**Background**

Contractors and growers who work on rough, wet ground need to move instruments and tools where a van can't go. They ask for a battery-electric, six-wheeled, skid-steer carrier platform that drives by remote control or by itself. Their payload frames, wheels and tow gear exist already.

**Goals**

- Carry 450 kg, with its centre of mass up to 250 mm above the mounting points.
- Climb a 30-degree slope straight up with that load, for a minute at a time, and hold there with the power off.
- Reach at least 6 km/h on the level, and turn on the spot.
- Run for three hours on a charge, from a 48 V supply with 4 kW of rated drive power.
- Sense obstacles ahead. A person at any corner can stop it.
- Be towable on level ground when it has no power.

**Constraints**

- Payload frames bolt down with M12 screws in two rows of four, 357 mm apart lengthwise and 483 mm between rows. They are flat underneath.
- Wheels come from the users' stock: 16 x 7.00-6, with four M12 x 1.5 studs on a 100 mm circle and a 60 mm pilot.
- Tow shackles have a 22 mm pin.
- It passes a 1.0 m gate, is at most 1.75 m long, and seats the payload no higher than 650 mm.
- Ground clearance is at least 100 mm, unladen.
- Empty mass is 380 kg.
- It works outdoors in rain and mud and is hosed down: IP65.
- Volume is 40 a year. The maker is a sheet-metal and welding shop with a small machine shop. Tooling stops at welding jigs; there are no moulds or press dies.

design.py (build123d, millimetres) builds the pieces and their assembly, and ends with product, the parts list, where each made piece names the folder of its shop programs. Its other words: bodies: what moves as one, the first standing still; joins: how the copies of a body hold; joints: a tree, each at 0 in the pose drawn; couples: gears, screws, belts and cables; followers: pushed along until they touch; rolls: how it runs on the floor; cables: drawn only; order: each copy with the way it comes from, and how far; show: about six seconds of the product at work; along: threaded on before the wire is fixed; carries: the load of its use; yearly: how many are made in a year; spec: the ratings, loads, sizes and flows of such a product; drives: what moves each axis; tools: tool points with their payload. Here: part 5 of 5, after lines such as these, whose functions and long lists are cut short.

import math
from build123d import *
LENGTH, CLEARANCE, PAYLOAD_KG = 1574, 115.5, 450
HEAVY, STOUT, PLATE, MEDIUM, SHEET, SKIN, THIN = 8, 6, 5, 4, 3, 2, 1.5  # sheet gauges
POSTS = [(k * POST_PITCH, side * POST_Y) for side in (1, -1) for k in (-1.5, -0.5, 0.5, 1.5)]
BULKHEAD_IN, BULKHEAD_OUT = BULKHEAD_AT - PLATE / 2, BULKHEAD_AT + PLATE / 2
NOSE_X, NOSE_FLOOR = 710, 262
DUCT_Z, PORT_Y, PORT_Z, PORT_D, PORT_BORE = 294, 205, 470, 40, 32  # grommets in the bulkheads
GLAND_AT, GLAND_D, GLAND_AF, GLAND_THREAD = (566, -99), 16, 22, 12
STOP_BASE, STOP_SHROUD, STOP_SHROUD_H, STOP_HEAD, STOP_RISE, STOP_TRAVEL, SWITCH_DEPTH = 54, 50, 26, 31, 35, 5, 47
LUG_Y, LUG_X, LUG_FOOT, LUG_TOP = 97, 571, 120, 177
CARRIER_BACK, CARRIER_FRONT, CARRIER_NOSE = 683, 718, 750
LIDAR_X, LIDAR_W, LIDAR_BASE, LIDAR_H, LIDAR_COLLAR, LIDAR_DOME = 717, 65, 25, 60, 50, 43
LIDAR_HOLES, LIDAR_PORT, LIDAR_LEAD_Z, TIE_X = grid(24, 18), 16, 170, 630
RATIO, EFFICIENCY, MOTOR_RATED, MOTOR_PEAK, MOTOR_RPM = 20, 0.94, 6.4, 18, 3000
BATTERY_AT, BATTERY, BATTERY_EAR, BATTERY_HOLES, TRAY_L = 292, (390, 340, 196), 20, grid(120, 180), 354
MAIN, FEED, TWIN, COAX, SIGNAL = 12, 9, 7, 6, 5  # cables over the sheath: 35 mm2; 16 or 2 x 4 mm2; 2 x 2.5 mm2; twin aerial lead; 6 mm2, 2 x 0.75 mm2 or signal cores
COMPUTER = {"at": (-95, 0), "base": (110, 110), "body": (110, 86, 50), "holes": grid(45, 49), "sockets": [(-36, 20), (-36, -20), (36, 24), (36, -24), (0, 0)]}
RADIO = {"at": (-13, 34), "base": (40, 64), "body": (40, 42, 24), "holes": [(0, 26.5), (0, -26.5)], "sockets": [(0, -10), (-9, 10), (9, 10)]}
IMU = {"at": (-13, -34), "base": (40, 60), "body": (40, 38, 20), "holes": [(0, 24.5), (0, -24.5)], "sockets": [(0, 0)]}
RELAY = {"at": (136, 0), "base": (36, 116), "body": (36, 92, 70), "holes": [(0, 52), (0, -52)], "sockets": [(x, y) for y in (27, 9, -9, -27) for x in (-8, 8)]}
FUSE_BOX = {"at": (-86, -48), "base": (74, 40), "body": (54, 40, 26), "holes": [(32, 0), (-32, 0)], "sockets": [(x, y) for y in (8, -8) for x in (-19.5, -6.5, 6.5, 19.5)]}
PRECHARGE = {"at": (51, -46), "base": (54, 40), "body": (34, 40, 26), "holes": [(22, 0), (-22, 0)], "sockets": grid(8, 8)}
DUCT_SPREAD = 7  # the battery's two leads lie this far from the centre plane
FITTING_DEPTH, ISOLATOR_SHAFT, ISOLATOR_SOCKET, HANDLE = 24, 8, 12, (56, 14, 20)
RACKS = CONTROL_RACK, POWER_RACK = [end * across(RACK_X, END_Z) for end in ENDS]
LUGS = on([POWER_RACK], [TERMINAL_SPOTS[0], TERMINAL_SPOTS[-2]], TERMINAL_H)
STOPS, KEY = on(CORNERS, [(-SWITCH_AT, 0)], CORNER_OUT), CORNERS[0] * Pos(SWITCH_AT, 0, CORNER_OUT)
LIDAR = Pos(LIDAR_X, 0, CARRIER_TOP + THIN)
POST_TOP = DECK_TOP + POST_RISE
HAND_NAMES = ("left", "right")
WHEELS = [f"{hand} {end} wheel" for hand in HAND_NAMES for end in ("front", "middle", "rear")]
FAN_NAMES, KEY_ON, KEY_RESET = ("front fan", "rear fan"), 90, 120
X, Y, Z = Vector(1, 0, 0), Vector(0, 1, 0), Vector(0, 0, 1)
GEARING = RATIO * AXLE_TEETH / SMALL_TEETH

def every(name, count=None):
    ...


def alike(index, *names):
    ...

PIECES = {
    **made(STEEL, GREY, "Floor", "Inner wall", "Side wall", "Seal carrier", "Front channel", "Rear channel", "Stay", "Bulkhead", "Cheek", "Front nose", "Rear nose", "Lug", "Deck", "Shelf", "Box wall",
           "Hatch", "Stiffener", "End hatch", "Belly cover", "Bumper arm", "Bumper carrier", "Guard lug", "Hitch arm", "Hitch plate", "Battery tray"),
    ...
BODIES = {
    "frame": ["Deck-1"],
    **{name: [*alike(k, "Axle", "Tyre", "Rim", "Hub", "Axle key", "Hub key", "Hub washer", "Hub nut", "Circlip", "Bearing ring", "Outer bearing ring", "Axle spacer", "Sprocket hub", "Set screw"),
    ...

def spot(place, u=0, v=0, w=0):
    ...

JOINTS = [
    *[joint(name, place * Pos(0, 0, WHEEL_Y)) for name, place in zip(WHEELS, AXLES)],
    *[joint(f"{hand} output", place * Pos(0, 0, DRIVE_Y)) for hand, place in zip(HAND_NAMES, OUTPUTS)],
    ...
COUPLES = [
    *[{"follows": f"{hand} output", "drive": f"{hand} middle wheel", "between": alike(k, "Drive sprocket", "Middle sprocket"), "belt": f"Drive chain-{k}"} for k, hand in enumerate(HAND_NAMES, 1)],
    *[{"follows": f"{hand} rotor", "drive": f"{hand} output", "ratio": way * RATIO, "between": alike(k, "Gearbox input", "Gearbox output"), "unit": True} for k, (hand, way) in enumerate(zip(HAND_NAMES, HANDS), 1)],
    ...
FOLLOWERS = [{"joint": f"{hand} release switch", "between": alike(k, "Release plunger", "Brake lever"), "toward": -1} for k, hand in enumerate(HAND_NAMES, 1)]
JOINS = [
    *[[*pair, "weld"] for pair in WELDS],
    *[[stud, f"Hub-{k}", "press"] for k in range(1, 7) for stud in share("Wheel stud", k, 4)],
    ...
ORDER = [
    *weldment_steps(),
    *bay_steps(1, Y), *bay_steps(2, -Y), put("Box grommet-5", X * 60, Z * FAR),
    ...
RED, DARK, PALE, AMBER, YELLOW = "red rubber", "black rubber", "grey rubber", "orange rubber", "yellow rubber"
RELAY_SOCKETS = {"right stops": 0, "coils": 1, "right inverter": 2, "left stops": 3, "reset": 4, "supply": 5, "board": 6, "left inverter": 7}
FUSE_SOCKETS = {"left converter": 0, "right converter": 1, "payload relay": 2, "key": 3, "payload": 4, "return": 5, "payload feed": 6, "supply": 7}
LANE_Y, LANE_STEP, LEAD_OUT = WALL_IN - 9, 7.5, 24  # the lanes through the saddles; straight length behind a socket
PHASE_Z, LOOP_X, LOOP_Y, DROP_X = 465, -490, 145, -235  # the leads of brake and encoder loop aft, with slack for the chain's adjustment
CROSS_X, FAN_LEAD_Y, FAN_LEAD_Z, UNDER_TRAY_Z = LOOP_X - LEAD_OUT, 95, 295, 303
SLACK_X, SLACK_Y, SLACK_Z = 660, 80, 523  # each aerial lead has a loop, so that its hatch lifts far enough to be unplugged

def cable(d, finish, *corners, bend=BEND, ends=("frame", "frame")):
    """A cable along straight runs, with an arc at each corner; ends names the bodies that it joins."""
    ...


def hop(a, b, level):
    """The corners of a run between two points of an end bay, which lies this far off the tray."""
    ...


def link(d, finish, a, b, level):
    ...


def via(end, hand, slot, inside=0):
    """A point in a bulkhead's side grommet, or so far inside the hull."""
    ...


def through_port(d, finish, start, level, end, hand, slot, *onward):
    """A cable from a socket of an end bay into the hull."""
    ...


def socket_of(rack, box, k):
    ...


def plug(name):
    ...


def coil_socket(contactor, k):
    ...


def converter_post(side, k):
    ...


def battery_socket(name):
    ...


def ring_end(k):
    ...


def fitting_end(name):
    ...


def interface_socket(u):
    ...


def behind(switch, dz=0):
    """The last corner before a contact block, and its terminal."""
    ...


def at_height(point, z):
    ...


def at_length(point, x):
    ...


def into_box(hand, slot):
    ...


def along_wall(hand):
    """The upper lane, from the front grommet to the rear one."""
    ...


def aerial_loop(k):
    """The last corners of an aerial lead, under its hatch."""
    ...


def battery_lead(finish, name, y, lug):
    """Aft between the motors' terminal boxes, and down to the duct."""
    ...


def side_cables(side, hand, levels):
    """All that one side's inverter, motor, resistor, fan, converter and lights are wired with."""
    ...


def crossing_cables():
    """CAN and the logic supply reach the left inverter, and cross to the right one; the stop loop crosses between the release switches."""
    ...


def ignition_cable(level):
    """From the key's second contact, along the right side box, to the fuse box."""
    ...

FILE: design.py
def spanning_cables(levels):
    """The cables that run from one end bay to the other, or to the battery."""
    coil, aerial = coil_socket(0, 0), socket_of(CONTROL_RACK, RADIO, 2)
    arrive, leave = hop(via(-1, 1, "coil"), coil, levels["coil in"])
    over_shaft = Vector(arrive.X, fitting_end("isolator").Y, fitting_end("isolator").Z + 2 * ISOLATOR_SHAFT)
    front_rise, rear_rise = aerial + X * LEAD_OUT, at_length(via(-1, -1, "coil"), -SLACK_X)
    charge, pack, supply = battery_socket("charge"), battery_socket("controller"), converter_post(0, 2)
    rise, under = at_length(charge, LOOP_X + MAIN), [Vector(BATTERY_AT + end * TRAY_L / 2, 0, UNDER_TRAY_Z) for end in (1, -1)]
    duct, gland, lidar = Vector(BULKHEAD_IN, 0, DUCT_Z), Vector(*GLAND_AT, NOSE_FLOOR), interface_socket(35)
    return [
        through_port(SIGNAL, YELLOW, socket_of(CONTROL_RACK, RELAY, RELAY_SOCKETS["coils"]), levels["coil out"], 1, 1, "wall", *along_wall(1), arrive, over_shaft, leave, coil),
        through_port(SIGNAL, DARK, socket_of(CONTROL_RACK, RELAY, RELAY_SOCKETS["supply"]), levels["supply"], 1, 1, "key", via(1, 1, "key", 60), at_height(supply, via(1, 1, "key").Z), supply),
        through_port(COAX, DARK, socket_of(CONTROL_RACK, RADIO, 1), levels["aerial out"], 1, -1, "wall", *along_wall(-1), rear_rise, at_height(rear_rise, SLACK_Z), *aerial_loop(1)),
        cable(COAX, DARK, aerial, front_rise, at_height(front_rise, SLACK_Z), (SLACK_X, aerial.Y, SLACK_Z), *aerial_loop(0)),
        through_port(SIGNAL, PALE, plug("key"), levels["key"], 1, -1, "key", *into_box(-1, "key"), *behind(KEY, 10)),
        through_port(SIGNAL, YELLOW, socket_of(CONTROL_RACK, RELAY, RELAY_SOCKETS["reset"]), levels["reset"], 1, -1, "reset", *into_box(-1, "reset"), *behind(KEY)),
        ignition_cable(levels["ignition"]),
        cable(FEED, AMBER, fitting_end("charge"), *hop(fitting_end("charge"), Vector(0, 0, DUCT_Z - 8), levels["charge"]), at_height(rise, DUCT_Z - 8), rise, charge),
        cable(SIGNAL, PALE, plug("battery"), *hop(plug("battery"), duct, levels["battery"]), duct - X * LEAD_OUT, *under, at_height(pack - X * LEAD_OUT, UNDER_TRAY_Z), pack - X * LEAD_OUT, pack),
        cable(SIGNAL, DARK, spot(LIDAR, w=-THIN - STOUT), (LIDAR_X, 0, LUG_TOP - 20), (CARRIER_BACK, gland.Y, LIDAR_LEAD_Z), (LUG_X + 25, gland.Y, LIDAR_LEAD_Z), at_height(gland, LUG_TOP + 25),
              gland + Z * 50, lidar - X * 45 - Z * 55, lidar - X * LEAD_OUT, lidar)]


CABLES = [  # the numbers say how far off its tray each cable crosses an end bay
    battery_lead(RED, "plus", DUCT_SPREAD, LUGS[0]), battery_lead(DARK, "minus", -DUCT_SPREAD, LUGS[1]),
    *side_cables(0, 1, {"minus": 70, "plus": 85, "feed": 80, "low": 95, "light": 80, "stop": 110, "safe": 105}),
    *side_cables(1, -1, {"minus": 95, "plus": 105, "feed": 115, "low": 80, "light": 95, "stop": 105, "safe": 100}),
    *crossing_cables(),
    *spanning_cables({"coil out": 100, "coil in": 110, "aerial out": 85, "reset": 125, "key": 115, "ignition": 95, "supply": 110, "charge": 85, "battery": 60}),
    link(SIGNAL, PALE, plug("computer"), socket_of(CONTROL_RACK, COMPUTER, 3), 110),
    link(SIGNAL, YELLOW, plug("relay"), socket_of(CONTROL_RACK, RELAY, RELAY_SOCKETS["board"]), 100),
    link(SIGNAL, PALE, socket_of(CONTROL_RACK, COMPUTER, 2), socket_of(CONTROL_RACK, RADIO, 0), 80),
    link(SIGNAL, PALE, socket_of(CONTROL_RACK, COMPUTER, 4), socket_of(CONTROL_RACK, IMU, 0), 95),
    link(SIGNAL, PALE, socket_of(CONTROL_RACK, COMPUTER, 1), interface_socket(-35), 95),
    link(SIGNAL, RED, socket_of(POWER_RACK, FUSE_BOX, FUSE_SOCKETS["supply"]), ring_end(0), 80),
    link(SIGNAL, DARK, socket_of(POWER_RACK, FUSE_BOX, FUSE_SOCKETS["return"]), ring_end(1), 100),
    link(SIGNAL, RED, socket_of(POWER_RACK, FUSE_BOX, FUSE_SOCKETS["payload feed"]), ring_end(2), 95),
    link(TWIN, DARK, socket_of(POWER_RACK, FUSE_BOX, FUSE_SOCKETS["payload"]), fitting_end("payload"), 110),
    link(SIGNAL, YELLOW, socket_of(POWER_RACK, FUSE_BOX, FUSE_SOCKETS["payload relay"]), coil_socket(1, 1), 105),
    link(SIGNAL, RED, socket_of(POWER_RACK, PRECHARGE, 3), ring_end(3), 75),
    link(SIGNAL, RED, socket_of(POWER_RACK, PRECHARGE, 1), ring_end(4), 100),
    link(SIGNAL, YELLOW, coil_socket(0, 1), socket_of(POWER_RACK, PRECHARGE, 2), 80),
    link(SIGNAL, YELLOW, socket_of(POWER_RACK, PRECHARGE, 0), coil_socket(1, 0), 80),
]

product = {
    "name": "Six-wheeled skid-steer rover platform",
    "yearly": 40,
    "pieces": PIECES,
    "bodies": BODIES,
    "joins": JOINS,
    "joints": JOINTS,
    "couples": COUPLES,
    "followers": FOLLOWERS,
    # Stability: the controller reads the slope from the inertial unit, and the load's weight and height from its job. With the payload's centre 250 above the posts
    #   it drives on 20 degrees at most; 30 degrees are for a centre of 100 at most, straight up or down. It turns and traverses on 15 degrees at most, slows to 2 km/h
    #   beyond 10 degrees, and never brakes a motor with more than 15 N m, in a quick stop too. That is 5240 N at the ground at most, peak drive 5390 N and the spring brakes
    #   5090 to 5590 N; the uphill wheels lift at 5870 N on 20 degrees and 6260 N on 30. The brakes hold 30 degrees with a factor of 1.2 to 1.3.
    "drives": [{"joint": f"{hand} middle wheel", "by": alike(k, "Motor stator", "Motor rotor"), "rated": round(MOTOR_RATED * GEARING * EFFICIENCY),
                "peak": round(MOTOR_PEAK * GEARING * EFFICIENCY), "speed": round(MOTOR_RPM * 6 / GEARING), "brake": True} for k, hand in enumerate(HAND_NAMES, 1)],
    "rolls": {"along": [1, 0, 0], "wheels": [[name, f"Tyre-{k}"] for k, name in enumerate(WHEELS, 1)]},
    "tools": [{"on": "Deck-1", "at": [0, 0, POST_TOP], "payload_kg": PAYLOAD_KG}],  # its centre lies 250 above the posts at most, and 100 on slopes over 20 degrees
    "carries": [{"on": every("Payload post", len(POSTS)), "newtons": round(PAYLOAD_KG * 9.81)}],
    # 48 V, 90 A rated and 240 A for seconds: battery - isolator - 160 A fuse - two contactors in series - plus block; the minus block returns it. 35 mm2.
    # 48 V, 120 A peak each: both blocks - left and right inverter, 16 mm2. Each inverter feeds its motor's three phases (16 mm2),
    #   switches its brake and reads its encoder and winding thermistor.
    # Braking: above 58 V each inverter's chopper sheds up to 2.2 kW into its resistor, 2 x 2.5 mm2. A second lead feeds the resistor's fan and brings its thermostat
    #   to the inverter, which then stops the rover. When a full or cold battery takes no charge, the controller slows a long descent until each resistor's mean is 200 W.
    # 48 V, 10 A: main fuse and minus block - fuse box, 6 mm2 - key relay - both converters, each on its own fuse. The key's second contact works that relay,
    #   by a lead of 2 x 0.75 mm2 with a 2 A fuse of its own. The relay drops 60 s after the key: the first contact tells the board at once, the drives stop, and the computer shuts down in that time.
    # 48 V, 15 A: plus block, behind both contactors - fuse box - payload relay, which closes with the second contactor - payload socket.
    # Precharge: the first contactor closes onto the precharge unit's resistor, which bridges the second; the unit closes the second at 95% of the battery's voltage.
    #   The links carry no load meanwhile, since the inverters' logic has its own supply; after 3 s the unit gives up.
    # 48 V, 20 A in: charging socket - the battery's own charge input, which its BMS switches.
    # 24 V, 5 A, 2 x 0.75 mm2: left converter - controller board - LED bars (two outputs, 0.5 A each), the key's first contact and the safety relay's logic.
    # 24 V, 5 A, 2 x 0.75 mm2: left converter - the safety relay's contacts - contactor coils (0.5 A) and both brake coils (1 A each).
    # 24 V, 5 A, 2 x 0.75 mm2: left converter - both inverters' logic, gate drivers and encoders (0.4 A each), and by their outputs a motor fan and a resistor's fan (0.2 A each).
    # 12 V, 10 A: right converter - computer - lidar interface and lidar; 5 V USB to the radio and the inertial unit. The radio has a twin lead to each antenna, and takes the better one.
    # Stop loop, two channels: safety relay - the four stop buttons and both release switches in series - safety relay. An open loop orders a quick stop at once; 0.6 s later
    #   the relay opens both inverters' safe-torque-off inputs, the brake supply, so that the springs close the brakes, and both contactors, which also cuts the payload.
    #   The key's third contact, past "on" against a spring, resets it if the contactors' mirror contacts report them open; the computer runs on meanwhile.
    # On level ground the handle on the rear panel lifts both brakes by Bowden cables, and is twisted to stay out for towing. Each lever then holds its release switch
    #   open, so the drives get no power until both brakes are closed again and the key has reset the relay.
    # CAN: computer - controller board - battery - left inverter - right inverter. The 120 ohm terminators are switched on at its two ends, and off in the left inverter.
    "cables": CABLES,
    "order": ORDER,
    "show": [
        {"move": {"key": KEY_RESET}, "seconds": 0.5},
        {"move": {"key": KEY_ON}, "seconds": 0.3},
        {"light": True, "seconds": 0.5},
        {"move": {"roll": 1300}, "seconds": 2.5},
        {"move": {"roll": 0}, "seconds": 2},
        {"move": {"front right stop": STOP_TRAVEL}, "seconds": 0.5},
    ],
    "spec": {"size": [LENGTH, 870, 545], "grams": 380000, "volts": 48, "watts": 4000, "ip": 65, "run_hours": 3, "mates": [["Hub-1", "PCD 100"], ["Payload post-1", "M12"]]},
}
